Our moulding shop takes finished timber strips away from its wood moulders by hand.
We need a narrow belt conveyor on stands to carry them from the moulder's table; infeed end stands against that table.

1. Quantity: about 100 a year. Middle price range: sound and repairable, but plain.
2. Strips: 30 to 90 mm wide, at least 10 mm thick and up to 4 m long, lying wholly on the belt. Up to 25 kg at once.
3. Speed: one fixed speed, above the moulder's feed of 25 m/min and below 36 m/min.
4. Height: belt surface adjustable to tables 850 to 950 mm above the floor.
5. Guiding: strips are kept in line along the rear for the first 900 mm. The line can be shifted across the belt by 25 mm.
6. Unloading: strips leave at the far end, or are pushed off at the front along at least 2.5 m, falling clear of the stands.
7. Stiffness: no more than 5 mm of sag under load and own weight. Anchored to the floor, it takes a 200 N push along its length.
8. Moving: a few times a year it rolls through gangways 800 mm wide. Floor space is 5.2 m long. Mass at most 120 kg.
9. Supply: 400 V three-phase, 50 Hz, through a five-pin 16 A IEC 60309 plug.
10. Surroundings: dry workshop with wood dust; electrics to IP54.
11. Safety: fingers kept out of running nips and the drive; covers need a tool. An emergency stop near each end. No restart by itself after a power cut.
12. Service: the belt can be changed without taking the conveyor off its anchors.

The designer's answer:

**1. What the strips ask of the drive**

The belt slides under load, so friction sets the pull. With 25 kg of timber, 1.3 kg of upper belt and a friction of 0.45 on a dusty bed, it is 26.3 × 9.81 × 0.45 = 116 N. At 28 m/min (0.47 m/s) that is only 55 W. I rate the machine for 30 kg and 140 N.

Strips of 4 m must lie flat, so I take 4,500 mm over the belt's ends. The belt is 120 wide.

**2. A sliding bed, not rollers**

A roller bed would need less pull. But narrow strips can catch between rollers, and over 4 m it means dozens of bearings in wood dust. A frame of bought profiles with a slider sheet on top has more joints for the same job. One folded channel is slide, beam and side cover together.

The channel is 2.5 mm galvanised DX51D, 140 wide and 120 deep, open downward. The depth follows from what it hides. From the bed's top it is 82 to the underside of the return belt, 32 for a return roller, 3 of gap and 2 of guard: 119 mm.

Its second moment is about 1.46 million mm⁴. Over 4,080 mm between stands, 245 N at the middle gives 245 × 4,080³ / (48 × 210,000 × 1.46 million) = 1.1 mm. About 50 kg of own weight adds 1.4 mm. The drum axes lie 81 mm above the webs' edges, level with the section's centroid, so belt tension hardly bends the bed.

**3. Driving from the infeed end**

A drive drum at the outfeed grips better, because the return run is then the slack one. But it puts motor and chain guard where people take strips away. I drive at the infeed and check the grip with the load there, its worst place.

The belt carries 10 N/mm at 1% stretch, so 0.5% gives 10 × 120 × 0.5 = 600 N in each run. Nearly the whole loop is then the tight side, and the bare drum grips to 600 × (1 − 1/e^(0.2π)) = 280 N at a friction of 0.2. At 0.15 it is 225 N. Both exceed 140 N, so the drum needs no rubber.

A gear motor directly on the drum shaft would stick out at table height. A motor inside the drum is dearer and harder to replace. A 0.18 kW helical gear motor therefore hangs under the bed and drives through an 06B chain, 17 to 17 teeth. At 107 rpm the belt runs at π × 0.084 × 107 = 28 m/min. The 15 N m output gives about 360 N at the drum, before losses.

**4. Drums that can be set and still stay guarded**

- Both drums are 82 mm S235 shells, 130 long, crowned by 1 mm on the diameter to centre the belt. They stand 2 mm above the bed, so the belt clears its ends.
- The drive drum runs in self-aligning 2204 bearings on 12 mm plates. Spindles move each plate 6 mm either way. The front bearing locates the shaft; the rear one floats.
- The tail drum runs in 6004 bearings on a fixed C45 axle. Two M8 screws move it 40 in and 35 out, for fitting, tension and tracking.
- Guards fixed to the bed would gape or rub whenever a drum moved. These travel with the drums and keep 2 mm to drum and belt. Trays guard the return rollers, 3 mm from the belt.
- The chain guard rides on the front bearing housing, so it follows the drum too.

**5. Legs for the table, dollies for the move**

Each stand is a welded H frame of 35 mm tube with 30 mm inner legs. The belt's top at the drums goes from 801 to 1,054 mm above the floor. M8 screws clamp the legs. M10 jack screws, 290 long, stand on the feet and carry the bed over all 253 mm of height while the clamps are loose; 130 long, they would reach only over the lowest 101 mm.

Castor boards fixed under the feet would add 146 mm, so the belt could go no lower than 947 mm. Two loose plywood dollies keep the full range and leave the feet free for anchors. Their braked castors stand 560 mm apart across the machine; at 390 mm it would tip at about 10 degrees. Swung out, they take 720 mm of the 800 mm gangway.

Lengthwise, an H frame would fold at the bed. An 8 mm gusset at the rear of each stand has two bolts 180 mm apart. If one fully raised stand takes the whole 200 N push, each bolt sees 200 × 947 / 180 = 1.05 kN. I estimate that slip starts at about twice that.

**6. Guiding strips in and letting them off**

The side guide is a steel angle, 1,015 long. It starts at the drive drum's axis, as further out the rising belt would draw fingers under it. Its face stands 57 mm behind the belt's middle and moves 30 mm inward on slotted tabs. At 49 mm its foot would clear the posts whole, but a 90 mm strip would lie wholly on the belt only up to 19 mm of shift; so the foot is notched at the posts. Fully back, the guide leaves 117 mm of belt; fully in, 87 mm. A low rail continues along the rear edge.

At the front, a 3,000 mm plate slopes at 52 degrees between the stands. It reaches 77 mm out, so strips slide off clear of the bed.

**7. Stopping, and not starting again**

The plug is the isolator. The motor protection switch has an undervoltage release, fed through both emergency stops in series, so a power cut or either stop drops it out. One stop is on the switch box at the rear near the infeed, the other faces the front under the tail.

**Making, at 100 a year**

- Bed, sloping plate, rail, plates and guards: laser-cut and bent, with no tooling to pay for. Bed, sloping plate and rail need a long press brake.
- Legs, uprights, bars, motor ties and the side guide's angle: sawn stock, drilled or notched.
- Drums, axles and housings: turned, with seats held to bearing fits.
- Stands, chain guard and side guide: welded, then painted.
- Bought: belt, gear motor, chain, sprockets, bearings, castors, enclosures and electrical devices.

**Assembly**

1. On trestles, fit the bed with its upper ties, take-up blocks, guide posts, rail and switch box.
2. Slide in the drive end, then the tail end, with bearings and nip guards.
3. Draw in the open belt and hot-splice it on the bed.
4. Fit return rollers with trays, motor ties and slope brackets.
5. Bolt on the stands.
6. Fit motor plate, gear motor, sprockets and chain; close the guard.
7. Add sloping plate and guide, then wire, and test earth and both stops.
8. Fit the inner legs, clamp them and set the machine on its dollies. Tension and track the belt.

**Check against the brief**

1. Quantity: processes suit 100 a year. Price: not costed; that has to be done before release.
2. Strips: met with the guide fully back; 117 mm of width, 4,414 mm between drum axes, rated 30 kg.
3. Speed: met, 28 m/min, between 25 and 36.
4. Height: met, 801 to 1,054 mm for tables of 850 to 950. Standing against the table: met; the chain guard's nose touches it, about 6 mm ahead of the belt.
5. Guiding: length met, 1,015 mm beyond the drive drum's axis for 900. Shift: travel met, 30 mm for 25; moved in by 25 mm, the guide leaves 117 − 25 = 92 mm of belt. With a 90 mm strip that leaves 2 mm for the belt to wander. That it tracks so closely isn't shown: it is to be tested, and if it wanders further, the belt must be wider.
6. Unloading: far end met, as only the rear rail stands above the belt there. Length at the front met, 3,000 mm for 2,500. Falling clear: met for strips that lie within the plate's length. Missed for longer ones, which can land on a stand, as its top bar reaches about 15 mm further out than the plate. Each stand needs a sloping deflector past its top bar, jack screw and foot that leaves the stop under the tail in easy reach; size and mass have to be worked out. A trial must show that a 4 m strip's rear end doesn't hang on the chain guard, which stands level with the belt.
7. Sag: met by calculation, 1.1 + 1.4 = 2.5 mm of the 5 allowed. Push: to be tested.
8. Moving: size met; about 720 mm wide for 800 and 4,620 mm long for 5,200, with castors swung out. Mass is estimated at about 108 kg without the deflectors, the warning plates and the phase-sequence relay, which leaves 12 kg for them; to be weighed with them.
9. Supply: met, a 400 V three-phase motor behind a five-pin 16 A IEC 60309 inlet.
10. IP54: motor, enclosures, inlet and glands are rated for it; the drilled boxes with knob and stop buttons are to be tested.
11. Stops, restart and screwed covers: met. Nips: to be tested with a test finger, including the 6 mm space behind the chain guard and the gap between the table and the rising belt.
12. Belt change: met, but it needs a splicing press at the machine.

**What stays open**

- On its dollies the machine is still narrow. Its centre of mass lies about 890 mm up and 245 mm inside the wheels, so it tips at about 15 degrees by estimate. It must be lowered first.
- The jack screws must be turned down onto the feet before the leg clamps are loosened, or the bed drops. Plates on the stands must warn of this and of tipping.
- Each end must be lifted onto its dolly. A jack with a saddle under the bed must do the lifting, clear of the stop cable on the rear web's edge; its height, its footing and the saddle have to be worked out.
- Two swapped phases reverse the belt, so direction is checked at each new socket. A phase-sequence relay must keep the switch from closing on them; its place in the box, a contact for the release's 400 V and its wires have to be worked out.

The model that follows doesn't have the deflectors, the lifting jack, the warning plates and the phase-sequence relay yet. I hold back its release until it has them all, its price is worked out and a first machine has passed the open tests.

design.py (build123d, millimetres) builds the pieces and their assembly, and ends with product, the parts list, where each made piece names the folder of its shop programs. Its other words: bodies: what moves as one, the first standing still; joins: how the copies of a body hold; joints: a tree, each at 0 in the pose drawn; stops: copies that meet at the end of a range; couples: gears, screws, belts and cables; order: each copy with the way it comes from, and how far; show: about six seconds of the product at work; carries: the load of its use; yearly: how many are made in a year; spec: the ratings, loads, sizes and flows of such a product; drives: what moves each axis; tools: tool points with their payload; harnesses: wires and cables with their ends, holds and runs, cut to length; tolerances: datums, sizes and fits that matter, by piece. Part 1 of 4:

FILE: design.py
"""Slider-bed belt conveyor, 120 x 4500, on two telescoping stands and two dollies.

The belt runs along the product's +y, with the chain guard (the front) toward +x.
Sizes are given on the conveyor's own line: x from the drive drum's axis to the tail, y from the belt's middle to the rear.
"""
import math
from functools import cache

from build123d import *


SIDES = (-1, 1)  # front, rear
ON = (Align.CENTER, Align.CENTER, Align.MIN)
UNDER = (Align.CENTER, Align.CENTER, Align.MAX)

# Standard parts, by thread size
PITCH = {4: 0.7, 5: 0.8, 6: 1, 8: 1.25, 10: 1.5, 16: 1.5, 22: 1.5}
CLEAR = {4: 4.5, 5: 5.5, 6: 6.6, 8: 9}
CLOSE = 8.2  # holes and slots that hold a drum at its height
CORE = {4: 3.3, 5: 4.2, 8: 6.8, 10: 8.5}  # tapping drills
HEX_AF = {4: 7, 5: 8, 6: 10, 8: 13, 10: 16}
HEX_H = {5: 3.5, 6: 4, 8: 5.3, 10: 6.4}
NUT_H = {4: 3.2, 5: 4.7, 6: 5.2, 8: 6.8}
LOCK_NUT_H = {4: 5, 5: 6.2, 8: 9.2}
WELD_NUT = (14, 6.5, 10.5, 0.9)  # DIN 929 M8: across flats, height, its hole, height of its pilot
SERRATED = {5: (5.3, 10, 0.6), 6: (6.4, 11, 0.7), 8: (8.4, 15, 0.8)}  # lock washers: bore, outside, thickness
LARGE_WASHER = {5: (5.3, 15, 1), 8: (8.4, 24, 2)}
WEDGE_WASHER, CONTACT_WASHER = (8.7, 16.6, 2.5), (6.1, 14, 1.3)
WEDGE_T, SERRATED_T = WEDGE_WASHER[2], {d: size[2] for d, size in SERRATED.items()}
CAP_HEAD = {4: (7, 4, 3), 5: (8.5, 5, 4)}  # diameter, height, key
BUTTON_HEAD = {5: (9.5, 2.75, 3), 8: (14, 4.4, 5)}
SUNK_HEAD = 8.96  # ISO 10642 M4
DRIVE_BEARING = (20, 47, 18, 26.3, 1)  # 2204, self-aligning: bore, outside, width, inner ring, edge
DRUM_BEARING = (20, 42, 12, 27, 0.6)  # 6004, in the tail drum
ROLLER_BEARING = (12, 28, 8, 17.1, 0.3)  # 6001
SHAFT_CLIP = (19, 1.3, 1.2)  # DIN 471 20: groove diameter, groove width, ring thickness
BORE_CLIP = (49.5, 1.85, 1.75)  # DIN 472 47
E_CLIP = (5, 0.8, 0.7, 11)  # DIN 6799 5, with its outside diameter
KEY_W, KEY_L, KEY_DEPTH, KEY_TOP = 6, 20, 3.5, 12.8  # DIN 6885 A 6 x 6 x 20

# Machined pieces; fits are on the diameter
SHAFT_TIGHT, BORE_TIGHT, SLIDING = 0.01, 0.02, 0.02  # k6 in a bearing, N7 round one, g7
WELD_PLAY, NOTCH_PLAY = 0.1, 0.4
EDGE, CORNER_R, SMALL_CORNER_R = 0.5, 0.4, 0.2  # chamfers; inside corners, which the bearings' edges clear
PLATE_R, BAR_R, EAR_R = 2, 3, 5  # corners of cut plate
CORE_BEYOND, DRILL_POINT = 5, 0.3  # a blind thread's core hole past it; a drill's point, by its diameter
SHAFT_CENTRE, SPINDLE_CENTRE, CENTRE_ANGLE = 5, 2.5, 60  # centre holes

# Dollies: the first under the drive end, the second under the tail
CASTOR_H, CASTOR_TRAIL, CASTOR_RACE, CASTOR_RACE_H = 128, 30, 64, 10
CASTOR_PLATE, CASTOR_HOLES = (100, 85, 3), (80, 60)
CASTOR_PEDAL = (60, 24)  # of the brake
WHEEL_D, WHEEL_W, WHEEL_HUB, WHEEL_AXLE, FORK_T = 100, 32, 44, 8, 2.5
WHEEL_WEB, WHEEL_RIM, WHEEL_EDGE_R = 18, 14, 9
DECK_T, DECK_CORNER_R, DECK_EDGE_R = 18, 8, 3
PILOT_D, PILOT_DEPTH = 4.5, 14  # for the castors' screws
DECK_TOP = CASTOR_H + DECK_T
DECK_SIZE = ((300, 680), (320, 680))
DECK_AT = ((254, -10), (4375, -10))
CASTOR_GRID = ((195, 560), (220, 560))  # 720 wide with the castors swung out
CASTOR_SWIVEL = (90, 190)

# Stands
STAND_X, STAND_Y, LEG_SPAN = (254, 4334), -22, 245
LEG, INNER_LEG, TUBE_WALL, TUBE_R = 35, 30, 2, 3
LEG_SHIFT = 0.5  # the clamp screws press the inner leg onto the opposite wall
FOOT_W, FOOT_L, FOOT_T, FOOT_HEEL = 80, 100, 6, 20
ANCHOR_D, ANCHOR_AT = 12, 67.5
INNER_LEG_L = 380
LEG_Z, CROSSBAR_Z = 349, 490
VENT_D = 4  # in the crossbar's underside
PAD_L, PAD_T, PAD_Z, CLAMP_PITCH = 95, 8, 403, 60
CLAMP_SCREW_L = (25, 16)  # lower, upper
LUG_W, LUG_L, LUG_T = 40, 30, 10
JACK_AT, JACK_L, JACK_Z, JACK_SEAT_D = 35, 290, 620, 6
TOP_BAR_W, TOP_BAR_H, TOP_BAR_R = 40, 25, 1
HEAD_PLATE_X, HEAD_PLATE_H, HEAD_PLATE_T, HEAD_BOLT_X = (-55, 40), 38, 5, -41
GUSSET_X, GUSSET_T, GUSSET_BOLT_X = (-35, 45, 183), 8, (-10, 170)  # the rear head plate, toward the bed's middle
RAISE, LOWER = 75, JACK_Z - JACK_L - DECK_TOP - FOOT_T

# Belt and bed
BELT_L, BELT_W, BELT_T = 4500, 120, 2
PAYLOAD, BELT_PULL = 30, 140  # kg, and the N that drag it and the belt over a dusty bed
DRUM_D, DRUM_L = 82, 130
SPAN = BELT_L - DRUM_D - 2 * BELT_T
BELT_STRETCH = 0.005  # as fitted
BELT_LOOP = round((2 * SPAN + math.pi * DRUM_D) / (1 + BELT_STRETCH))
BED_W, BED_H, BED_Z, BED_END = 140, 120, 1001, 28
BED_CUT_BACK = 94  # of all above the return run, from the tail drum's axis
DRUM_RISE, BELT_RAMP = 2, 900  # the drums stand above the bed, so the belt clears its ends and settles further in
BED_T = 2.5
BED_R = 6  # inside its two folds, which run as far as the cut at the tail
WEB, WEB_IN = BED_W / 2, BED_W / 2 - BED_T
BED_TOP = BED_Z + BED_H
AXIS_Z = BED_TOP + DRUM_RISE - DRUM_D / 2
LOW_BOLT_Z = BED_Z + 17
TIE_D, TIE_Z, TIE_TAP = 20, AXIS_Z - 27, 16
MOTOR_TIE = (16, 35)  # a flat on edge, whose square face ends 3.5 under the return run
ROLLER_D, ROLLER_BORE, ROLLER_L, ROLLER_AXLE, ROLLER_FLOAT = 32, 25, 128, 15, 0.5
ROLLER_Z = AXIS_Z - DRUM_D / 2 - BELT_T - ROLLER_D / 2
NIP_W, NIP_T, NIP_GAP, NIP_HOLE, NIP_SLOT, NIP_SLOT_PITCH = 60, 2, 3, 8.5, (100, 4), 30  # finger guard round a return roller
DRUM_NIP_T, DRUM_NIP_GAP = 3, 2  # finger guards inside the belt's loop, and their gap to belt and drum
DRUM_NIP_R, DRUM_NIP_Z = DRUM_D / 2 + DRUM_NIP_GAP, DRUM_D / 2 - DRUM_NIP_GAP
DRUM_NIP_BACK = DRUM_NIP_R + DRUM_NIP_T
DRIVE_NIP_W, DRIVE_NIP_TOP = 63, 34  # a half on each take-up, under the bed's top
TAIL_NIP_W, TAIL_NIP_TONGUES, TAIL_NIP_SCREW_Y, NIP_SLEEVE = 138, 163, 74, (5.3, 8, 35)
RATING_SIZE, RATING_AT, RATING_RIVETS, RIVET_D, RIVET_HOLE = (105, 60, 1), (371, AXIS_Z - 3), (96, 51), 3, 3.2

# Drums
CROWN, CROWN_FLAT = 1, 50  # on the diameter; the cylindrical middle
SHELL_BORE, SHELL_SEAT, SHELL_STEP = 70, 74, 50
DISC_T, DISC_BORE, DISC_TIGHT = 14, 26, 0.04
HUB_L, HUB_BOSS, HUB_LIP, HUB_THROAT, HUB_TIGHT, HUB_LEAD = 14, 54, 5, 37, 0.08, 1.5
SHAFT_D, SHAFT_SHOULDER, SHAFT_FRONT, SHAFT_REAR, SHAFT_LEAD, DRUM_KEY_AT = 30, 72, 128, 94, 1, 114
REAR_FLOAT = 1  # each drum is located at the front; its rear disc or bearing stays clear of shoulder and circlip
SPIGOT_D, SPIGOT_PLAY, HOUSING_D, HOUSING_FLANGE, HOUSING_PCD, HOUSING_THROAT = 53, 0.05, 73, 12, 62, 41
BEARING_FLOAT, SHAFT_ROOM, CAP_T, CAP_D = 1.5, 2, 2.5, (45, 49)  # in the rear housing; its cap at top and foot

# Drive take-up
PLATE_H, PLATE_L, PLATE_T, PLATE_BOLT_X = 76, 200, 12, (96, 156)
DRIVE_TRAVEL = 6  # each way
PLATE_EYE_AT, PLATE_EYE_D = (36, 32), 3
PIN_AT, PIN_D, PIN_L = (62, -18), 8, 16  # guides the plate in a slot of the web
NUT_BAR = (125, 25, 8)
SPINDLE_IN, SPINDLE_HEX, SPINDLE_BORE, END_PLAY = 16, 7, 8.5, 0.2
SPINDLE_TAP = SPINDLE_IN + DRIVE_TRAVEL + 2
BLOCK_X, BLOCK_SIZE, BLOCK_R, BLOCK_SCREWS, BLOCK_COUNTERBORE, BLOCK_RECESS = 245, (20, 40, 16), 3, 21, 10, (8, 2.5)
SPINDLE_THREAD = BLOCK_X - SPINDLE_HEX - PLATE_L + SPINDLE_IN
WINDOW = (22, 40, 1.5)  # length, height, corners

# Tail take-up, from the tail drum's axis
TAIL_IN, TAIL_OUT = 40, 35
TAIL_PLATE_X, TAIL_PLATE_Z, TAIL_PLATE_T, TAIL_BOLT_X = (-222, -125, 63), (-40, 0, 38), 8, (-208, -108)
AXLE_D, AXLE_FLATS, AXLE_FLATS_FROM, AXLE_RUN_OUT, AXLE_END, AXLE_PLAY = 25, 16, WEB + 0.5, 4, 99, 0.4
AXLE_SEAT, AXLE_SEAT_L = DRUM_NIP_R - NIP_SLEEVE[2], 31  # the seat of lock nut and sleeve: from the axis, and its length
TAIL_LUG, TAIL_NOSE_R, TAIL_SCREW_Y, TAIL_SCREW_L = (30, 24, 8), 22, 90, 120

# Chain drive, ISO 606 06B-1
CHAIN_PITCH, CHAIN_LINKS, TEETH, CHAIN_FALL, CHAIN_Y = 9.525, 64, 17, 42, 103
CHAIN_ROLLER, CHAIN_INNER, CHAIN_LINK_W, CHAIN_H = 6.35, 5.72, 8.53, 8.26
CHAIN_PIN, CHAIN_PIN_L, CHAIN_PLATE_T = 3.28, 13.5, 1.05
CHAIN_SAG, CHAIN_SLACK = 4, 0.1  # of the lower run, and what this takes off the centres
CHAIN_C = (CHAIN_LINKS - TEETH) / 2 * CHAIN_PITCH - CHAIN_SLACK
CHAIN_IN, CHAIN_OUT = 6, 9  # the motor's slide along the chain: 4.5 each way follow the drum, the rest is for fitting and 2% of wear
PITCH_R = CHAIN_PITCH / 2 / math.sin(math.pi / TEETH)
SPROCKET_D, SPROCKET_T, SPROCKET_HUB, SPROCKET_L, SET_SCREW_L = 55.3, 5.3, 40, 28, 8
GEAR_X = CHAIN_C * math.cos(math.radians(CHAIN_FALL))
GEAR_DROP = CHAIN_C * math.sin(math.radians(CHAIN_FALL))

# Gear motor, by depth behind its flange face
GEAR_RPM, GEAR_TORQUE, MOTOR_AMPS = 107, 15, 0.62
FLANGE_D, FLANGE_T, FLANGE_PCD, FLANGE_SPIGOT = 120, 10, 100, 80
OUTPUT_D, OUTPUT_L, OUTPUT_IN, GEAR_KEY_AT = 20, 40, 50, 22
CASE_FROM, CASE_TO, CASE_W, CASE_BELOW, CASE_ABOVE = 62, 116, 106, 79, 52
STATOR_D, FINS_D, STATOR_TO, COWL_D, COWL_TO = 106, 116, 221, 118, 281
TERMINAL_AT, TERMINAL_W, TERMINAL_L, TERMINAL_FLOOR, TERMINAL_RIM, TERMINAL_WALL = 153, 98, 70, 55, 83, 4
TERMINAL_LID_T, TERMINAL_SCREWS = 3, (88, 60)
ENTRY_DROP, SUPPLY_ENTRY, SPARE_ENTRY = 70, 137, 169
BOARD_AT, BOARD_T, POST_PITCH, POST_H, EARTH_POST, RING_T = (-14, -14), 8, 14, 9, (18, -16), 1
GLAND_D, GLAND_AF, GLAND_H, GLAND_THREAD, CABLE_D, JACKET_IN = 16, 19, 25, 8, 8, 12

# Motor plate and chain guard, from the drive drum's axis
MOTOR_PLATE_T, MOTOR_PLATE_R, MOTOR_PLATE_X, MOTOR_PLATE_Z = 8, 8, (-15, 86, 232), (-43, -145, -204)
MOTOR_PLATE_HORN = ((-29, -34), (-40, -22), (-45, -27))  # behind the guard's nose, round the drum plate
MOTOR_BOLT_X = (45, 105)
MOTOR_SPACER_W, MOTOR_SPACER_T, MOTOR_SPACER_R, MOTOR_SLOT_W = 100, 4, 26, 44  # the spacer keeps the flange's spigot off the plate
GUARD_W, GUARD_CENTRES, GUARD_DEPTH, GUARD_T = 96, 228, 49, 2
GUARD_AT = (118, -5)  # its middle, along and across the chain
GUARD_OPENING = HOUSING_D + 1  # in its back
GUARD_TAB_W, GUARD_TAB_T, GUARD_TAB_R, GUARD_TAB_LAP, GUARD_TAB_REACH, GUARD_TAB_AT = 27, 6, 9.5, 4, 12, {-1: 72, 1: 23}

# Sloping plate
SLOPE_X, SLOPE_Z, SLOPE_L, SLOPE_W, SLOPE_ANGLE = 1283, BED_TOP - 8, 3000, 125, 52
SLOPE_T, SLOPE_LIP, SLOPE_GAP, SLOPE_HOLE_D = 2, 18, 1, 6.5
BRACKET_X, SLOPE_SCREWS = (1305, 2130, 3100, 4070), (32, 82)
BRACKET_W, BRACKET_T, BRACKET_LEG, BRACKET_ARM = 40, 5, 104, 92

# Side guide and rear rail
GUIDE_X, GUIDE_L, GUIDE_Y, GUIDE_LEG, GUIDE_T = 0, 1015, 57, 20, 4
GUIDE_GAP = (2, 1)  # between the posts and the notches in its foot, along and across
GUIDE_Z = BED_TOP + DRUM_RISE + BELT_T + 2
GUIDE_POST_X, GUIDE_POST_W, GUIDE_POST_LEG, GUIDE_POST_T, GUIDE_POST_BOLTS = (324, 960), 40, 40, 5, 20
GUIDE_TAB_W, GUIDE_TAB_L, GUIDE_TAB_T, GUIDE_SCREW_Y, GUIDE_TRAVEL = 30, 64, 4, 85, 30
RAIL_X, RAIL_RISE = (1030, 4510), 11
RAIL_T, RAIL_H, RAIL_FLANGE, RAIL_STEP_X, RAIL_STEP_L, RAIL_NOSE_H = 2.5, 42, 14, 4280, 30, 11.5
RAIL_ROOT_W = 25  # the flange, where it carries the nose
RAIL_BOLT_X = [1090 + 785 * k for k in range(5)]
HIGH_BOLT_Z = BED_TOP - 21

# Switch box on the rear web, its y pointing down
BOX_AT, BOX_SIZE, BOX_WALL, BOX_LID_H = (560, BED_Z + 27), (240, 120, 76), 3, 14
BOX_TOP = BOX_SIZE[2] + BOX_LID_H
BOX_BOLTS = [(x, y) for x in (-95, 95) for y in (-40, 14)]
BOX_LID_SCREWS, EARTH_STUD = (226, 106), (-72, -36)
BOX_SLEEVE, BOX_SLEEVE_HOLE = (5.3, 8, 5), 8.5  # the bolts and the earth stud clamp through these, not through the plastic
BOX_SEAL = (8, 15, 2.5)  # round each sleeve, which lets it be squeezed by 20%
KNOB_SEAL, KNOB_GAP, KNOB_HOLE = (12, 24, 3), 2, 10  # foam, squeezed by a third
DIN_RAIL_L, DIN_RAIL_H, DIN_RAIL_SCREWS, DIN_RAIL_Z = 106, 7.5, 80, 11  # it lies on a rib of the floor
DEVICE_FOOT = 5.5  # behind the rail's face, from which the devices' depths count
BREAKER_SIZE, BREAKER_SHOULDER, BREAKER_Y, BREAKER_POLES, RELEASE_W, CLAMP_Z = (90, 45, 66), 38, 10, 14, 18, 21
EARTH_SIZE, EARTH_SHOULDER, EARTH_CLAMP_Z = (47.7, 5.2, 42), 31.5, 10
EARTH_FROM_BREAKER = (BREAKER_SIZE[1] + EARTH_SIZE[1]) / 2  # the two earth terminals are the row's end stops
EARTH_Y = (BREAKER_Y + EARTH_FROM_BREAKER, BREAKER_Y - RELEASE_W - EARTH_FROM_BREAKER)
INLET_AT, INLET_FLANGE, INLET_SCREWS, INLET_BODY, INLET_DEPTH = (10, 39), 70, 56, 50, 20
INLET_FLANGE_T, INLET_COLLAR = 5, (62, 14)  # diameter, height
INLET_GASKET_T, INLET_GASKET_FITTED = 2, 1.6
INLET_SHROUD, INLET_PINS = (56, 49.5, 37), (26.5, 5, 7)  # IEC 60309-2: outside, inside, depth; circle, live pins, earth pin
INLET_KEY, INLET_LUG = (6, 4), (12, 5, 24)  # width, height, and the lug's catch from the mouth
BOX_GLAND_AT, STOP_AT, STOP_DEPTH, STOP_TRAVEL = (14, 39), (78, -34), 47, 5
STOP_CLAMPS = (19, 8 - STOP_DEPTH)
STOP_GLAND_AT = (76, 20)  # in the box's lower wall

# Second emergency stop, facing the front from under the tail drum
STOP_BRACKET_T = 5
STOP_BOX_AT, STOP_BOX_SIZE, STOP_BOX_SCREWS, STOP_BOX_GLAND_AT = (4425, WEB - STOP_BRACKET_T, 963), (110, 70, 50), (96, 56), (-8, 25)
STOP_CABLE_D, STOP_CABLE_Z = 8.3, BED_Z + 5  # along the rear web's edge
CABLE_TIE_X, CABLE_TIE_Z, CABLE_TIE_HOLE = [895 + 240 * k for k in range(14)], BED_Z + 12, 6


# ---------------------------------------------------------------- places

LINE = Rot(0, 0, 90)


def on_line(x, y, z, turn=0):
    return LINE * Location((x, y, z), (0, 0, turn))


def outward(x, side, y, z):
    """A place y from the middle on that side, with the piece's z pointing away from the bed."""
    return on_line(x, side * y, z) * Rot(-90 * side, 0, 0)


def inward(x, side, y, z):
    return on_line(x, side * y, z) * Rot(90 * side, 0, 0)


def lifted(places, z):
    return [place * Pos(0, 0, z) for place in places]


def behind(places, depth=BED_T):
    """The same holes, seen from the far face."""
    return [place * Location((0, 0, -depth), (180, 0, 0)) for place in places]


def grid(dx, dy):
    return [Pos(i * dx / 2, j * dy / 2) for i in SIDES for j in SIDES]


def circle_of_four(d):
    return [Rot(0, 0, 45 + 90 * k) * Pos(d / 2, 0) for k in range(4)]


TO_HEAD, TO_TAIL = Rot(0, -90, 0), Rot(0, 90, 0)

DECKS = [on_line(x, y, CASTOR_H) for x, y in DECK_AT]
CASTOR_SEATS = [[spot * Rot(0, 0, 90) for spot in grid(*size)] for size in CASTOR_GRID]
CASTORS = [[deck * seat for seat in seats] for deck, seats in zip(DECKS, CASTOR_SEATS)]
FORKS = [[place * Rot(0, 0, turn - 90) for place in places] for places, turn in zip(CASTORS, CASTOR_SWIVEL)]

LEGS = [(x, side, STAND_Y + side * LEG_SPAN / 2) for x in STAND_X for side in SIDES]
FEET = [on_line(x + LEG_SHIFT, y, DECK_TOP, 90 - 90 * side) for x, side, y in LEGS]
LUGS = [on_line(x, y, LEG_Z, 90 - 90 * side) for x, side, y in LEGS]
JACKS = [lug * Pos(0, JACK_AT, JACK_Z - LEG_Z) for lug in LUGS]
CLAMPS = [[on_line(x + LEG_SHIFT - INNER_LEG / 2 - length, y, PAD_Z + row * CLAMP_PITCH / 2) * TO_HEAD for x, side, y in LEGS]
          for row, length in zip(SIDES, CLAMP_SCREW_L)]

# The bed, and the holes in its webs, on their outer faces
BED = on_line(0, 0, BED_Z)
HEAD_HOLES = [outward(x + HEAD_BOLT_X, -1, WEB, LOW_BOLT_Z) for x in STAND_X]
GUSSETS = [on_line(x, WEB + GUSSET_T / 2, BED_Z, 90 + 90 * end) * Rot(90, 0, 0) for end, x in zip(SIDES, STAND_X)]
GUSSET_HOLES = [outward(x - end * dx, 1, WEB, LOW_BOLT_Z) for end, x in zip(SIDES, STAND_X) for dx in GUSSET_BOLT_X]
DRUM_PLATES = [outward(0, side, WEB, AXIS_Z) for side in SIDES]
PINS = [plate * Pos(*PIN_AT) for plate in DRUM_PLATES]
PLATE_SLOTS = [outward(x, side, WEB, AXIS_Z) for side in SIDES for x in PLATE_BOLT_X]
WINDOWS = [outward(BLOCK_X - WINDOW[0] / 2, side, WEB, AXIS_Z) for side in SIDES]
BLOCKS = [outward(BLOCK_X + BLOCK_SIZE[0] / 2, side, WEB, AXIS_Z) for side in SIDES]
BLOCK_HOLES = [block * Pos(0, k * BLOCK_SCREWS / 2) for block in BLOCKS for k in SIDES]
TAIL_HOLES = [outward(SPAN + x, side, WEB, TIE_Z) for side in SIDES for x in TAIL_BOLT_X]
MOTOR_HOLES = [outward(x, -1, WEB, LOW_BOLT_Z) for x in MOTOR_BOLT_X]
TIE_X = [*BRACKET_X, *[SPAN + x for x in TAIL_BOLT_X]]
ROLLERS = [outward(x, -1, 0, ROLLER_Z) for x in BRACKET_X[::2]]
NIP_GUARDS = [on_line(x, 0, ROLLER_Z) for x in BRACKET_X[::2]]
REAR_HOLES = [outward(x, 1, WEB, z) for row, z in ((BRACKET_X, TIE_Z), (MOTOR_BOLT_X, LOW_BOLT_Z), (BRACKET_X[::2], ROLLER_Z)) for x in row]
BRACKET_HOLES = [outward(x, -1, WEB, z) for z in (TIE_Z, ROLLER_Z) for x in BRACKET_X]
BRACKET_NUTS = [outward(x, -1, WEB, ROLLER_Z) for x in BRACKET_X[1::2]]
POST_HOLES = [outward(x + k * GUIDE_POST_BOLTS / 2, 1, WEB, HIGH_BOLT_Z) for x in GUIDE_POST_X for k in SIDES]
RAIL_HOLES = [outward(x, 1, WEB, HIGH_BOLT_Z) for x in RAIL_BOLT_X]
RATING = outward(RATING_AT[0], -1, WEB, RATING_AT[1])
RATING_HOLES = [RATING * spot for spot in grid(*RATING_RIVETS)]
BOX = outward(BOX_AT[0], 1, WEB, BOX_AT[1])
BOX_HOLES = [BOX * Pos(x, y) for x, y in BOX_BOLTS]
EARTH_HOLE = BOX * Pos(*EARTH_STUD)
CABLE_TIE_HOLES = [outward(x, 1, WEB, CABLE_TIE_Z) for x in CABLE_TIE_X]

# The take-ups' screws, with z toward the tail
SPINDLES = [on_line(BLOCK_X, side * (WEB + PLATE_T / 2), AXIS_Z) * TO_TAIL for side in SIDES]
TENSION_SCREWS = [on_line(SPAN + TAIL_PLATE_X[2], side * TAIL_SCREW_Y, AXIS_Z) * TO_TAIL for side in SIDES]
TENSION_NUTS = [on_line(SPAN - AXLE_SEAT, side * TAIL_SCREW_Y, AXIS_Z) * TO_HEAD for side in SIDES]
TAIL_END = outward(SPAN, -1, 0, AXIS_Z)
NIP_SLEEVES = [on_line(SPAN - AXLE_SEAT, side * TAIL_NIP_SCREW_Y, AXIS_Z) * TO_HEAD for side in SIDES]

# The drive, with z toward the front
HEAD_END = outward(0, -1, 0, AXIS_Z)
CHAIN_LINE = Rot(0, 0, -CHAIN_FALL)
DRUM = HEAD_END * CHAIN_LINE * Rot(0, 0, 90)
GEAR_MOTOR = HEAD_END * Pos(GEAR_X, -GEAR_DROP, WEB - MOTOR_SPACER_T)
OUTPUT = GEAR_MOTOR * CHAIN_LINE * Rot(0, 0, 90 - 180 / TEETH)
SPROCKETS = [DRUM * Pos(0, 0, CHAIN_Y), OUTPUT * Location((0, 0, CHAIN_Y - WEB + MOTOR_SPACER_T), (180, 0, 0))]
KEYS = [shaft * Pos(OUTPUT_D / 2 - KEY_DEPTH, 0, z) * TO_TAIL for shaft, z in ((DRUM, DRUM_KEY_AT), (OUTPUT, GEAR_KEY_AT))]
SET_SCREWS = [hub * Rot(0, 0, turn) * Pos(seat + SET_SCREW_L, 0, SPROCKET_L / 2) * TO_TAIL
              for hub in SPROCKETS for turn, seat in ((0, OUTPUT_D / 2 - KEY_DEPTH + KEY_W), (90, OUTPUT_D / 2))]
FLANGE_HOLES = [GEAR_MOTOR * spot for spot in lifted(circle_of_four(FLANGE_PCD), MOTOR_SPACER_T)]
GUARD_SPOT = CHAIN_LINE * Pos(*GUARD_AT)
TAB_SPOTS = [GUARD_SPOT * Location((GUARD_TAB_AT[k], k * (GUARD_W / 2 + GUARD_TAB_REACH), 0), (0, 0, 90 - 90 * k)) for k in SIDES]
GUARD = HEAD_END * GUARD_SPOT * Pos(0, 0, WEB + MOTOR_PLATE_T + GUARD_TAB_T)
GUARD_HOLES = [HEAD_END * spot * Pos(0, 0, WEB) for spot in TAB_SPOTS]
TERMINAL_BOX = Location((0, 0, -TERMINAL_AT), (90, 0, 0))  # on the gear motor, z pointing down
BOARD = GEAR_MOTOR * TERMINAL_BOX * Pos(0, 0, TERMINAL_FLOOR)
POSTS = [Pos(*BOARD_AT, BOARD_T) * Pos(k * POST_PITCH, row * POST_PITCH / 2) for row in (1, -1) for k in (1, 0, -1)] + [Pos(*EARTH_POST, BOARD_T)]
SUPPLY_GLAND = Pos(TERMINAL_W / 2, -ENTRY_DROP, -SUPPLY_ENTRY) * TO_TAIL
SPARE_GLAND = Pos(-TERMINAL_W / 2, -ENTRY_DROP, -SPARE_ENTRY) * TO_HEAD

SLOPE = on_line(SLOPE_X, -WEB, SLOPE_Z) * Rot(SLOPE_ANGLE, 0, 0)
GUIDE_SEATS = [on_line(x, GUIDE_SCREW_Y, GUIDE_Z + GUIDE_T) for x in GUIDE_POST_X]
GUIDE_SCREWS = lifted(GUIDE_SEATS, GUIDE_TAB_T + LARGE_WASHER[8][2])
GUIDE_POSTS = [outward(x, 1, WEB, GUIDE_Z + GUIDE_T) for x in GUIDE_POST_X]

# In the switch box
INLET = Pos(BOX_SIZE[0] / 2, *INLET_AT) * TO_TAIL
BOX_GLAND = Pos(-BOX_SIZE[0] / 2, *BOX_GLAND_AT) * TO_HEAD
BREAKER, *EARTH_TERMINALS = [Pos(0, y, DIN_RAIL_Z + DIN_RAIL_H) for y in (BREAKER_Y, *EARTH_Y)]
BOX_SEAT_Z = BOX_SLEEVE[2] + LARGE_WASHER[5][2]
EARTH_RING = EARTH_HOLE * Pos(0, 0, BOX_SEAT_Z + NUT_H[5])
KNOB = Pos(0, BREAKER_Y, BOX_TOP)
DIN_RAIL_HOLES = [Pos(0, k * DIN_RAIL_SCREWS / 2) for k in SIDES]
STOP_GLAND = Location((STOP_GLAND_AT[0], BOX_SIZE[1] / 2, STOP_GLAND_AT[1]), (-90, 0, 0))

# The stop box at the tail, and both emergency stops on their lids
STOP_BOX = on_line(*STOP_BOX_AT) * Rot(90, 0, 0)
STOP_BOX_GLAND = Pos(-STOP_BOX_SIZE[0] / 2, *STOP_BOX_GLAND_AT) * TO_HEAD
STOP_BOX_HOLES = [STOP_BOX * spot for spot in grid(*STOP_BOX_SCREWS)]
STOP_BOX_TOP = STOP_BOX_SIZE[2] + BOX_LID_H
STOP_SEATS = [BOX * Pos(*STOP_AT, BOX_TOP), STOP_BOX * Pos(0, 0, STOP_BOX_TOP)]
STOPS = [seat * Rot(0, 0, 90) for seat in STOP_SEATS]
STOP_GLANDS = [BOX * STOP_GLAND, STOP_BOX * STOP_BOX_GLAND]


# ---------------------------------------------------------------- standard parts

def turned(*points):
    """The half section of a turned piece about z, from (radius, z) points; a third number rounds that corner."""
    with BuildSketch(Plane.XZ) as section:
        with BuildLine():
            Polyline(*[corner[:2] for corner in points], close=True)
        make_face()
        for r, z, radius in [corner for corner in points if len(corner) == 3]:
            fillet(section.vertices().sort_by_distance((r, z, 0))[0], radius)
    return section.sketch


def other_end(points):
    return [(r, -z, *radius) for r, z, *radius in points]


def both_ends(*points):
    """A half section that is the same on both sides of z = 0."""
    return turned(*points, *reversed(other_end(points)))


def drilled_hole(d, depth):
    with BuildPart() as hole:
        revolve(turned((0, 0), (d / 2, 0), (d / 2, -depth), (0, -depth - DRILL_POINT * d)), Axis.Z)
    return hole.part


def blind_thread(d, depth):
    with BuildPart() as hole:
        add(drilled_hole(CORE[d], depth + CORE_BEYOND))
        Cylinder(d / 2, depth, align=UNDER)
    return hole.part


def bolt_slot(d, travel):
    return travel + d, CLEAR[d]


def centre_depth(d):
    return d / 2 / math.tan(math.radians(CENTRE_ANGLE / 2))


def centre_hole(d, z):
    """In the lower end of a half section."""
    return [(0, z + centre_depth(d)), (d / 2, z)]


def hexagon(across_flats, z):
    with BuildSketch(Plane.XY.offset(z)) as flat:
        RegularPolygon(across_flats / 2, 6, major_radius=False)
    return flat.sketch


@cache
def hex_head(across_flats, height):
    r, corner = across_flats / 2 - 0.05, 0.6 * across_flats
    bevel = 0.6 * (corner - r)
    with BuildPart() as head:
        revolve(turned((0, 0), (r, 0), (corner, bevel), (corner, height - bevel), (r, height), (0, height)), Axis.Z)
        extrude(hexagon(across_flats, 0), height, mode=Mode.INTERSECT)
    return head.part


def shank(d, length):
    return turned((0, 0), (d / 2, 0), (d / 2, 0.5 - length), (d / 2 - 0.5, -length), (0, -length))


@cache
def make_hex_bolt(d, length):
    with BuildPart() as bolt:
        add(hex_head(HEX_AF[d], HEX_H[d]))
        revolve(shank(d, length), Axis.Z)
    return bolt.part


@cache
def make_nut(d):
    with BuildPart() as nut:
        add(hex_head(HEX_AF[d], NUT_H[d]))
        Hole(d / 2)
    return nut.part


@cache
def make_lock_nut(d):
    with BuildPart() as nut:
        add(hex_head(HEX_AF[d], NUT_H[d]))
        with Locations((0, 0, NUT_H[d])):  # nylon insert
            Cone(0.47 * HEX_AF[d], 0.4 * HEX_AF[d], LOCK_NUT_H[d] - NUT_H[d], align=ON)
        Hole(d / 2)
    return nut.part


@cache
def make_weld_nut():
    across_flats, height, hole, pilot = WELD_NUT
    with BuildPart() as nut:
        add(hex_head(across_flats, height))
        Cylinder((hole - WELD_PLAY) / 2, pilot, align=UNDER)
        Hole(4)
    return nut.part


@cache
def make_washer(bore, outside, thickness):
    with BuildPart() as washer:
        Cylinder(outside / 2, thickness, align=ON)
        Hole(bore / 2)
    return washer.part


@cache
def make_cap_screw(d, length):
    head, height, key = CAP_HEAD[d]
    with BuildPart() as screw:
        Cylinder(head / 2, height, align=ON)
        chamfer(screw.edges().group_by(Axis.Z)[-1], 0.4)
        revolve(shank(d, length), Axis.Z)
        extrude(hexagon(key, height), -0.55 * height, mode=Mode.SUBTRACT)
    return screw.part


@cache
def make_button_screw(d, length):
    head, height, key = BUTTON_HEAD[d]
    with BuildPart() as screw:
        with BuildSketch(Plane.XZ):
            with BuildLine():
                Polyline((0.62 * key, height), (0, height), (0, 0), (head / 2, 0), (head / 2, 0.5))
                RadiusArc((head / 2, 0.5), (0.62 * key, height), -0.6 * head)
            make_face()
        revolve(axis=Axis.Z)
        revolve(shank(d, length), Axis.Z)
        extrude(hexagon(key, height), -0.6 * height, mode=Mode.SUBTRACT)
    return screw.part


@cache
def make_countersunk_screw(d, length):
    with BuildPart() as screw:
        Cone(d / 2, SUNK_HEAD / 2, (SUNK_HEAD - d) / 2, align=UNDER)
        revolve(shank(d, length), Axis.Z)
        extrude(hexagon(2.5, 0), -1.8, mode=Mode.SUBTRACT)
    return screw.part


@cache
def make_set_screw():
    with BuildPart() as screw:
        revolve(shank(6, SET_SCREW_L), Axis.Z)
        extrude(hexagon(3, 0), -3, mode=Mode.SUBTRACT)
    return screw.part


@cache
def make_tapping_screw(d, length):
    with BuildPart() as screw:
        Cylinder(0.95 * d, 0.7 * d, align=ON)
        fillet(screw.edges().group_by(Axis.Z)[-1], 0.35 * d)
        revolve(turned((0, 0), (d / 2, 0), (d / 2, 0.8 * d - length), (0.1 * d, -length), (0, -length)), Axis.Z)
        with Locations((0, 0, 0.7 * d)):
            for turn in (0, 90):  # cross recess
                Box(d, 0.2 * d, 0.8 * d, rotation=(0, 0, turn), mode=Mode.SUBTRACT)
    return screw.part


@cache
def make_rivet():
    grip = RATING_SIZE[2] + BED_T
    with BuildPart() as rivet:
        Cylinder(2.6, 1.8, align=ON)
        fillet(rivet.edges().group_by(Axis.Z)[-1], 1.6)
        mirror(about=Plane.XY.offset(-grip / 2))
        Cylinder(RIVET_D / 2, grip, align=UNDER)
    return rivet.part


@cache
def make_inner_ring(bore, outside, width, ring, edge):
    with BuildPart() as inner:
        add(make_washer(bore, ring, width))
        chamfer(inner.edges().filter_by(GeomType.CIRCLE).group_by(SortBy.RADIUS)[0], edge)
    return inner.part


@cache
def make_outer_ring(bore, outside, width, ring, edge):
    """With its balls and seals, which lie a little under the faces."""
    with BuildPart() as outer:
        Cylinder(outside / 2, width, align=ON)
        chamfer(outer.edges().filter_by(GeomType.CIRCLE), edge)
        Hole(ring / 2 + 0.05)
        with Locations((0, 0, 0), (0, 0, width)):
            Cylinder((outside - ring + bore) / 2, 0.8, mode=Mode.SUBTRACT)
    return outer.part


@cache
def make_shaft_circlip():
    r, back, lug, gap = SHAFT_CLIP[0] / 2, 2.6, 4, 3.6
    with BuildPart() as clip:
        with BuildSketch():
            with Locations((0, 0.2 * back)):
                Circle(r + 0.8 * back)
            Rectangle(gap + 2 * lug, r + lug, align=(Align.CENTER, Align.MAX))
            Circle(r + lug, mode=Mode.INTERSECT)
            Circle(r, mode=Mode.SUBTRACT)
            Rectangle(gap, 2 * r, align=(Align.CENTER, Align.MAX), mode=Mode.SUBTRACT)
            with PolarLocations(r + lug / 2, 2, 251, 38, endpoint=True):  # for the pliers
                Circle(1, mode=Mode.SUBTRACT)
        extrude(amount=SHAFT_CLIP[2])
    return clip.part


def make_bore_circlip():
    r, back, lug, gap = BORE_CLIP[0] / 2, 4.4, 6.4, 8
    with BuildPart() as clip:
        with BuildSketch():
            Circle(r)
            with Locations((0, -0.2 * back)):
                Circle(r - 0.8 * back, mode=Mode.SUBTRACT)
            with PolarLocations(r - lug / 2 - 0.2, 2, 251, 38, endpoint=True):  # lugs, for the pliers
                Circle(lug / 2)
                Circle(1.25, mode=Mode.SUBTRACT)
            Rectangle(gap, 2 * r, align=(Align.CENTER, Align.MAX), mode=Mode.SUBTRACT)
        extrude(amount=BORE_CLIP[2])
    return clip.part


@cache
def make_e_clip():
    groove, _, thickness, outside = E_CLIP
    with BuildPart() as clip:
        with BuildSketch():
            Circle(outside / 2)
            Circle(groove / 2, mode=Mode.SUBTRACT)
            Rectangle(outside, 0.82 * groove, align=(Align.MIN, Align.CENTER), mode=Mode.SUBTRACT)
        extrude(amount=thickness)
    return clip.part


@cache
def make_guide_pin():
    with BuildPart() as pin:
        Cylinder(PIN_D / 2, PIN_L, align=ON)
        chamfer(pin.edges().filter_by(GeomType.CIRCLE), 0.8)
    return pin.part


@cache
def make_key():
    with BuildPart() as key:
        with BuildSketch():
            SlotOverall(KEY_L, KEY_W)
        extrude(amount=KEY_W)
    return key.part


def keyway(z):
    """The floor of a DIN 6885 keyway in a shaft of 20."""
    with BuildSketch(Plane.YZ.offset(OUTPUT_D / 2 - KEY_DEPTH)) as floor:
        with Locations((0, z)):
            SlotOverall(KEY_L, KEY_W, rotation=90)
    return floor.sketch


# ---------------------------------------------------------------- dollies

def deck(k):
    with BuildPart() as board:
        with BuildSketch():
            RectangleRounded(*DECK_SIZE[k], DECK_CORNER_R)
        extrude(amount=DECK_T)
        fillet(board.edges().group_by(Axis.Z)[-1], DECK_EDGE_R)
        with Locations(*[seat * spot for seat in CASTOR_SEATS[k] for spot in grid(*CASTOR_HOLES)]):
            Cylinder(PILOT_D / 2, PILOT_DEPTH, align=ON, mode=Mode.SUBTRACT)
    return board.part


def make_head_dolly_deck():
    return deck(0)


def make_tail_dolly_deck():
    return deck(1)


@cache
def make_castor_plate():
    t = CASTOR_PLATE[2]
    floor = t + CASTOR_RACE_H + FORK_T + 0.2
    with BuildPart() as plate:
        Box(*CASTOR_PLATE, align=UNDER)
        fillet(plate.edges().filter_by(Axis.Z), 7.5)
        with Locations(*grid(*CASTOR_HOLES)):
            Hole(CLEAR[8] / 2)
        # upper ball race, and the king pin riveted under the fork
        revolve(turned((0, -t), (23, -t), (29.5, -t - 4.5), (6, -t - 4.5), (6, -floor), (9, -floor), (6, -floor - 3), (0, -floor - 3)), Axis.Z)
    return plate.part


WHEEL = Location((-CASTOR_TRAIL, 0, WHEEL_D / 2 - CASTOR_H), (90, 0, 0))  # in its fork


@cache
def make_castor_fork():
    top = -CASTOR_PLATE[2] - CASTOR_RACE_H
    with BuildPart() as fork:
        with BuildSketch(Plane.YZ):  # bent sheet: a crown and two legs
            with Locations((0, top - CASTOR_H)):
                RectangleRounded(WHEEL_HUB + 2 * FORK_T, 2 * CASTOR_H, 2.5 * FORK_T)
                RectangleRounded(WHEEL_HUB, 2 * CASTOR_H - 2 * FORK_T, 1.5 * FORK_T, mode=Mode.SUBTRACT)
        extrude(amount=WHEEL_D, both=True)
        x, _, z = WHEEL.position
        with BuildSketch(Plane.XZ) as side:
            Polygon((CASTOR_RACE / 2, top), (-CASTOR_RACE / 2, top), (x - 16, z - 13), (x + 6, z - 13), (CASTOR_RACE / 2, top - CASTOR_RACE_H), align=None)
            fillet(side.vertices().group_by(Axis.Y)[0], 10)
        extrude(amount=WHEEL_D, both=True, mode=Mode.INTERSECT)
        with Locations((-CASTOR_TRAIL - WHEEL_D / 2, 0, top)):  # brake pedal, which reaches no further than the wheel
            Box(*CASTOR_PEDAL, FORK_T, align=(Align.MIN, Align.CENTER, Align.MAX))
        with Locations((0, 0, top)):  # lower ball race
            Cone(CASTOR_RACE / 2, 29.5, CASTOR_RACE_H - 4.7, align=ON)
            Cylinder(6.1, 2 * CASTOR_RACE_H, mode=Mode.SUBTRACT)
        with Locations(WHEEL):
            Cylinder(WHEEL_AXLE / 2, WHEEL_HUB + 2 * FORK_T)
        with Locations(*[WHEEL * Rot(turn, 0, 0) * Pos(0, 0, WHEEL_HUB / 2 + FORK_T) for turn in (0, 180)]):
            add(hex_head(HEX_AF[WHEEL_AXLE], HEX_H[WHEEL_AXLE]))
    return fork.part


@cache
def make_castor_wheel():
    r, bore, hub, tread = WHEEL_D / 2, WHEEL_AXLE / 2 + 0.1, WHEEL_HUB / 2 - 0.2, WHEEL_W / 2
    with BuildPart() as wheel:
        revolve(both_ends((bore, hub), (11, hub), (13, WHEEL_WEB / 2), (r - WHEEL_RIM - 2, WHEEL_WEB / 2), (r - WHEEL_RIM, tread),
                          (r, tread, WHEEL_EDGE_R)), Axis.Z)
    return wheel.part


# ---------------------------------------------------------------- stands

def square_tube(size):
    with BuildSketch() as section:
        RectangleRounded(size, size, TUBE_R)
        RectangleRounded(size - 2 * TUBE_WALL, size - 2 * TUBE_WALL, TUBE_R - TUBE_WALL, mode=Mode.SUBTRACT)
    return section.sketch


@cache
def make_foot_plate():
    with BuildPart() as foot:
        with BuildSketch():
            with Locations((0, FOOT_L / 2 - FOOT_HEEL)):
                RectangleRounded(FOOT_W, FOOT_L, PLATE_R)
            with Locations((0, ANCHOR_AT)):  # for an M10 floor anchor
                Circle(ANCHOR_D / 2, mode=Mode.SUBTRACT)
            with Locations((0, JACK_AT)):  # the jack screw's tip bears on its rim
                Circle(JACK_SEAT_D / 2, mode=Mode.SUBTRACT)
        extrude(amount=FOOT_T)
    return foot.part


@cache
def make_inner_leg():
    with BuildPart() as leg:
        extrude(square_tube(INNER_LEG), INNER_LEG_L)
    return leg.part


UPRIGHT_L = BED_Z - TOP_BAR_H - LEG_Z
UPRIGHT_HOLES = [Pos(-LEG / 2, 0, PAD_Z - LEG_Z + k * CLAMP_PITCH / 2) * TO_HEAD for k in SIDES]
CROSSBAR_L, VENT = LEG_SPAN - LEG, Location((0, -LEG / 2, 0), (90, 0, 0))
PAD_TAPS = [Pos(k * CLAMP_PITCH / 2, 0, PAD_T) for k in SIDES]
LUG_TAP = Pos(0, JACK_AT, LUG_T)


@cache
def make_upright():
    with BuildPart() as upright:
        extrude(square_tube(LEG), UPRIGHT_L)
        with Locations(*UPRIGHT_HOLES):
            Hole(CLEAR[8] / 2, 2 * TUBE_WALL)
    return upright.part


@cache
def make_crossbar():
    with BuildPart() as bar:
        extrude(square_tube(LEG), CROSSBAR_L / 2, both=True)
        with Locations(VENT):
            Hole(VENT_D / 2, 2 * TUBE_WALL)
    return bar.part


@cache
def make_top_bar():
    with BuildPart() as bar:
        Box(TOP_BAR_W, LEG_SPAN + LEG, TOP_BAR_H, align=UNDER)
        fillet(bar.edges().filter_by(Axis.Y), TOP_BAR_R)
    return bar.part


@cache
def make_front_head_plate():
    left, right = HEAD_PLATE_X
    with BuildPart() as plate:
        with BuildSketch() as flat:
            Polygon((left, 0), (right, 0), (right, HEAD_PLATE_H), (left, HEAD_PLATE_H), align=None)
            fillet(flat.vertices().group_by(Axis.Y)[-1], PLATE_R)
            with Locations((HEAD_BOLT_X, LOW_BOLT_Z - BED_Z)):
                Circle(CLEAR[8] / 2, mode=Mode.SUBTRACT)
        extrude(amount=HEAD_PLATE_T)
    return plate.part


@cache
def make_rear_head_plate():
    """A gusset that keeps the stand from folding lengthwise; its notch is welded to three sides of the top bar."""
    heel, knee, toe = GUSSET_X
    with BuildPart() as plate:
        with BuildSketch() as flat:
            Polygon((heel, -TOP_BAR_H), (knee, -TOP_BAR_H), (toe, 0), (toe, HEAD_PLATE_H), (heel, HEAD_PLATE_H), align=None)
            fillet(flat.vertices(), EAR_R)
            Rectangle(TOP_BAR_W + NOTCH_PLAY, TOP_BAR_H, align=(Align.CENTER, Align.MAX), mode=Mode.SUBTRACT)
            with Locations(*[(x, LOW_BOLT_Z - BED_Z) for x in GUSSET_BOLT_X]):
                Circle(CLEAR[8] / 2, mode=Mode.SUBTRACT)
        extrude(amount=GUSSET_T / 2, both=True)
    return plate.part


@cache
def make_clamp_pad():
    with BuildPart() as pad:
        with BuildSketch():
            RectangleRounded(PAD_L, LEG, PLATE_R)
        extrude(amount=PAD_T)
        with Locations(*PAD_TAPS):  # M8
            Hole(4)
    return pad.part


@cache
def make_jack_lug():
    with BuildPart() as lug:
        with BuildSketch() as flat:
            with Locations((0, (LEG + LUG_L) / 2)):
                Rectangle(LUG_W, LUG_L)
            fillet(flat.vertices().group_by(Axis.Y)[-1], PLATE_R)
        extrude(amount=LUG_T)
        with Locations(LUG_TAP):  # M10
            Hole(5)
    return lug.part


# ---------------------------------------------------------------- bed and belt

def in_bed(places):
    return [BED.inverse() * place for place in places]


def make_bed():
    """A channel, open downward; its origin lies under the drive drum's axis, level with the webs' edges."""
    holes = ((CLEAR[8], HEAD_HOLES + GUSSET_HOLES + MOTOR_HOLES + REAR_HOLES + BRACKET_HOLES + GUARD_HOLES[1:]),
             (CLOSE, TAIL_HOLES),
             (CLEAR[6], POST_HOLES + RAIL_HOLES),
             (CABLE_TIE_HOLE, CABLE_TIE_HOLES),
             (CLEAR[5], BLOCK_HOLES + BOX_HOLES + [EARTH_HOLE]),
             (RIVET_HOLE, RATING_HOLES))
    with BuildPart() as bed:
        with BuildSketch(Plane.YZ.offset(BED_END)):
            RectangleRounded(BED_W, 2 * BED_H, BED_R + BED_T)
            RectangleRounded(2 * WEB_IN, 2 * (BED_H - BED_T), BED_R, mode=Mode.SUBTRACT)
            Rectangle(BED_W, BED_H, align=(Align.CENTER, Align.MAX), mode=Mode.SUBTRACT)
        extrude(amount=SPAN - 2 * BED_END)
        with BuildSketch(Plane.XZ):  # room for the tail drum and its nip guard
            with Locations((SPAN - BED_CUT_BACK, AXIS_Z - DRUM_D / 2 - BED_Z)):
                RectangleRounded(BED_CUT_BACK, BED_H, EAR_R, align=Align.MIN)
        extrude(amount=BED_W, both=True, mode=Mode.SUBTRACT)
        corners = bed.edges().filter_by(Axis.Y)
        fillet([*corners.group_by(Axis.X)[0].group_by(Axis.Z)[0], *corners.group_by(Axis.X)[-1]], EAR_R)
        for d, places in holes:
            with Locations(*in_bed(places)):
                Hole(d / 2, 2 * BED_T)
        with BuildSketch(*in_bed(PLATE_SLOTS)):
            SlotOverall(2 * DRIVE_TRAVEL + 8, CLOSE)
        with BuildSketch(*in_bed(PINS)):  # open toward the drum
            with Locations((DRIVE_TRAVEL + 1 - PIN_AT[0] / 2, 0)):
                SlotCenterToCenter(PIN_AT[0], CLOSE)
        with BuildSketch(*in_bed(WINDOWS)):  # room for the spanner on the take-up spindle
            RectangleRounded(*WINDOW)
        extrude(amount=-BED_T, mode=Mode.SUBTRACT)
    return bed.part


def belt_loop(r):
    with BuildSketch() as loop:
        with BuildLine():
            Line((0, -r), (SPAN, -r))
            ThreePointArc((SPAN, -r), (SPAN + r, 0), (SPAN, r))
            Polyline((SPAN, r), (SPAN - BELT_RAMP, r - DRUM_RISE), (BELT_RAMP, r - DRUM_RISE), (0, r))
            ThreePointArc((0, r), (-r, 0), (0, -r))
        make_face()
    return loop.sketch


def make_belt():
    with BuildPart() as belt:
        with BuildSketch():
            add(belt_loop(DRUM_D / 2 + BELT_T))
            add(belt_loop(DRUM_D / 2), mode=Mode.SUBTRACT)
        extrude(amount=BELT_W / 2, both=True)
    return belt.part


def end_faces(z):
    return [Rot(turn, 0, 0) * Pos(0, 0, z) for turn in (0, 180)]


def mouth(d, z):
    """The chamfered upper end of a bore."""
    return [(d / 2 + EDGE, z), (d / 2, z - EDGE)]


def rim(d, z, edge=EDGE):
    """The chamfered upper end of a round."""
    return [(d / 2 - edge, z), (d / 2, z - edge)]


TIE_END = rim(TIE_D, WEB_IN)


@cache
def make_cross_tie():
    with BuildPart() as tie:
        revolve(both_ends((0, WEB_IN), *TIE_END), Axis.Z)
        with Locations(*end_faces(WEB_IN)):  # M8
            add(blind_thread(8, TIE_TAP), mode=Mode.SUBTRACT)
    return tie.part

@cache
def make_motor_tie():
    with BuildPart() as tie:
        Box(*MOTOR_TIE, 2 * WEB_IN)
        with Locations(*end_faces(WEB_IN)):  # M8
            add(blind_thread(8, TIE_TAP), mode=Mode.SUBTRACT)
    return tie.part


ROLLER_SEAT, ROLLER_AXLE_END = ROLLER_L / 2 - ROLLER_BEARING[2] - 1, WEB_IN - NIP_T
# Shaft seat and housing seat 6001: the turning outer rings are pressed, the standing inner rings slide
ROLLER_JOURNAL_D, ROLLER_SEAT_D, ROLLER_SHOULDER = ROLLER_BEARING[0] - SLIDING, ROLLER_BEARING[1] - BORE_TIGHT, ROLLER_SEAT - ROLLER_FLOAT
ROLLER_JOURNAL = [*rim(ROLLER_JOURNAL_D, ROLLER_AXLE_END, ROLLER_BEARING[4]),
                  (ROLLER_JOURNAL_D / 2, ROLLER_SHOULDER, SMALL_CORNER_R), (ROLLER_AXLE / 2, ROLLER_SHOULDER)]
ROLLER_INSIDE = [*mouth(ROLLER_SEAT_D, ROLLER_L / 2), (ROLLER_SEAT_D / 2, ROLLER_SEAT, SMALL_CORNER_R), (ROLLER_BORE / 2, ROLLER_SEAT)]
ROLLER_OUTSIDE = rim(ROLLER_D, ROLLER_L / 2)


@cache
def make_roller_axle():
    with BuildPart() as axle:
        revolve(both_ends((0, ROLLER_AXLE_END), *ROLLER_JOURNAL), Axis.Z)
        with Locations(*end_faces(ROLLER_AXLE_END)):  # M8
            add(blind_thread(8, TIE_TAP), mode=Mode.SUBTRACT)
    return axle.part


@cache
def make_roller_tube():
    with BuildPart() as tube:
        revolve(both_ends(*reversed(ROLLER_INSIDE), *ROLLER_OUTSIDE), Axis.Z)
    return tube.part


NIP_BOTTOM, NIP_TOP = ROLLER_D / 2 + NIP_GAP + NIP_T, ROLLER_D / 2 - NIP_GAP  # from the roller's axis
NIP_FLOOR = (NIP_W - 4 * NIP_T, 2 * WEB_IN - 4 * NIP_T)  # between its four bends


def dust_slots():
    with BuildSketch() as slots:
        with GridLocations(NIP_SLOT_PITCH, 0, 2, 1):
            SlotOverall(*NIP_SLOT, rotation=90)
    return slots.sketch


@cache
def make_nip_guard():
    """A tray that keeps fingers from between belt and roller; the axle's bolts clamp its ends to the webs."""
    with BuildPart() as guard:
        for plane, (across, along) in ((Plane.XZ, NIP_FLOOR), (Plane.YZ, NIP_FLOOR[::-1])):
            with BuildSketch(plane):
                with Locations((0, NIP_TOP)):
                    RectangleRounded(across + 4 * NIP_T, 2 * (NIP_TOP + NIP_BOTTOM), 2 * NIP_T)
                    RectangleRounded(across + 2 * NIP_T, 2 * (NIP_TOP + NIP_BOTTOM - NIP_T), NIP_T, mode=Mode.SUBTRACT)
                    Rectangle(BED_W, BED_H, align=(Align.CENTER, Align.MIN), mode=Mode.SUBTRACT)
            extrude(amount=along / 2, both=True)
        with Locations(Rot(90, 0, 0)):
            Hole(NIP_HOLE / 2)
        extrude(dust_slots(), -NIP_BOTTOM, mode=Mode.SUBTRACT)
    return guard.part


def nip_tip(z):
    """Where the flange ends whose outer face lies z from the drum's axis."""
    return math.sqrt(DRUM_NIP_R ** 2 - (z - DRUM_NIP_T) ** 2)


def nip_channel(top):
    """A channel that opens toward the drum at the origin; its flanges fill the wedges between drum and belt."""
    t, height = DRUM_NIP_T, top + DRUM_NIP_Z
    with BuildSketch() as section:
        with Locations((0, top - height / 2)):
            RectangleRounded(2 * DRUM_NIP_BACK, height, 2 * t)
            RectangleRounded(2 * DRUM_NIP_R, height - 2 * t, t, mode=Mode.SUBTRACT)
        for z, edge in ((top, Align.MIN), (DRUM_NIP_Z, Align.MAX)):
            with Locations((nip_tip(z), 0)):
                Rectangle(DRUM_D, DRUM_D, align=(Align.MAX, edge), mode=Mode.SUBTRACT)
    return section.sketch


@cache
def make_drive_nip_guard():
    """Welded to the end of a nut bar, so it keeps its gap to its end of the drum."""
    with BuildPart() as guard:
        extrude(nip_channel(DRIVE_NIP_TOP), DRIVE_NIP_W / 2, both=True)
    return guard.part


def nip_tongues():
    with BuildSketch() as tongues:
        RectangleRounded(AXLE_FLATS, TAIL_NIP_TONGUES, PLATE_R)
        with GridLocations(0, 2 * TAIL_NIP_SCREW_Y, 1, 2):
            Circle(CLEAR[5] / 2, mode=Mode.SUBTRACT)
    return tongues.sketch


def make_tail_nip_guard():
    """Screwed to the tail axle by two tongues, which run in the tail plates' slots."""
    with BuildPart() as guard:
        extrude(nip_channel(DRUM_NIP_Z), TAIL_NIP_W / 2, both=True)
        with BuildSketch(Plane.YZ.offset(DRUM_NIP_R)):
            add(nip_tongues())
        extrude(amount=DRUM_NIP_T)
    return guard.part
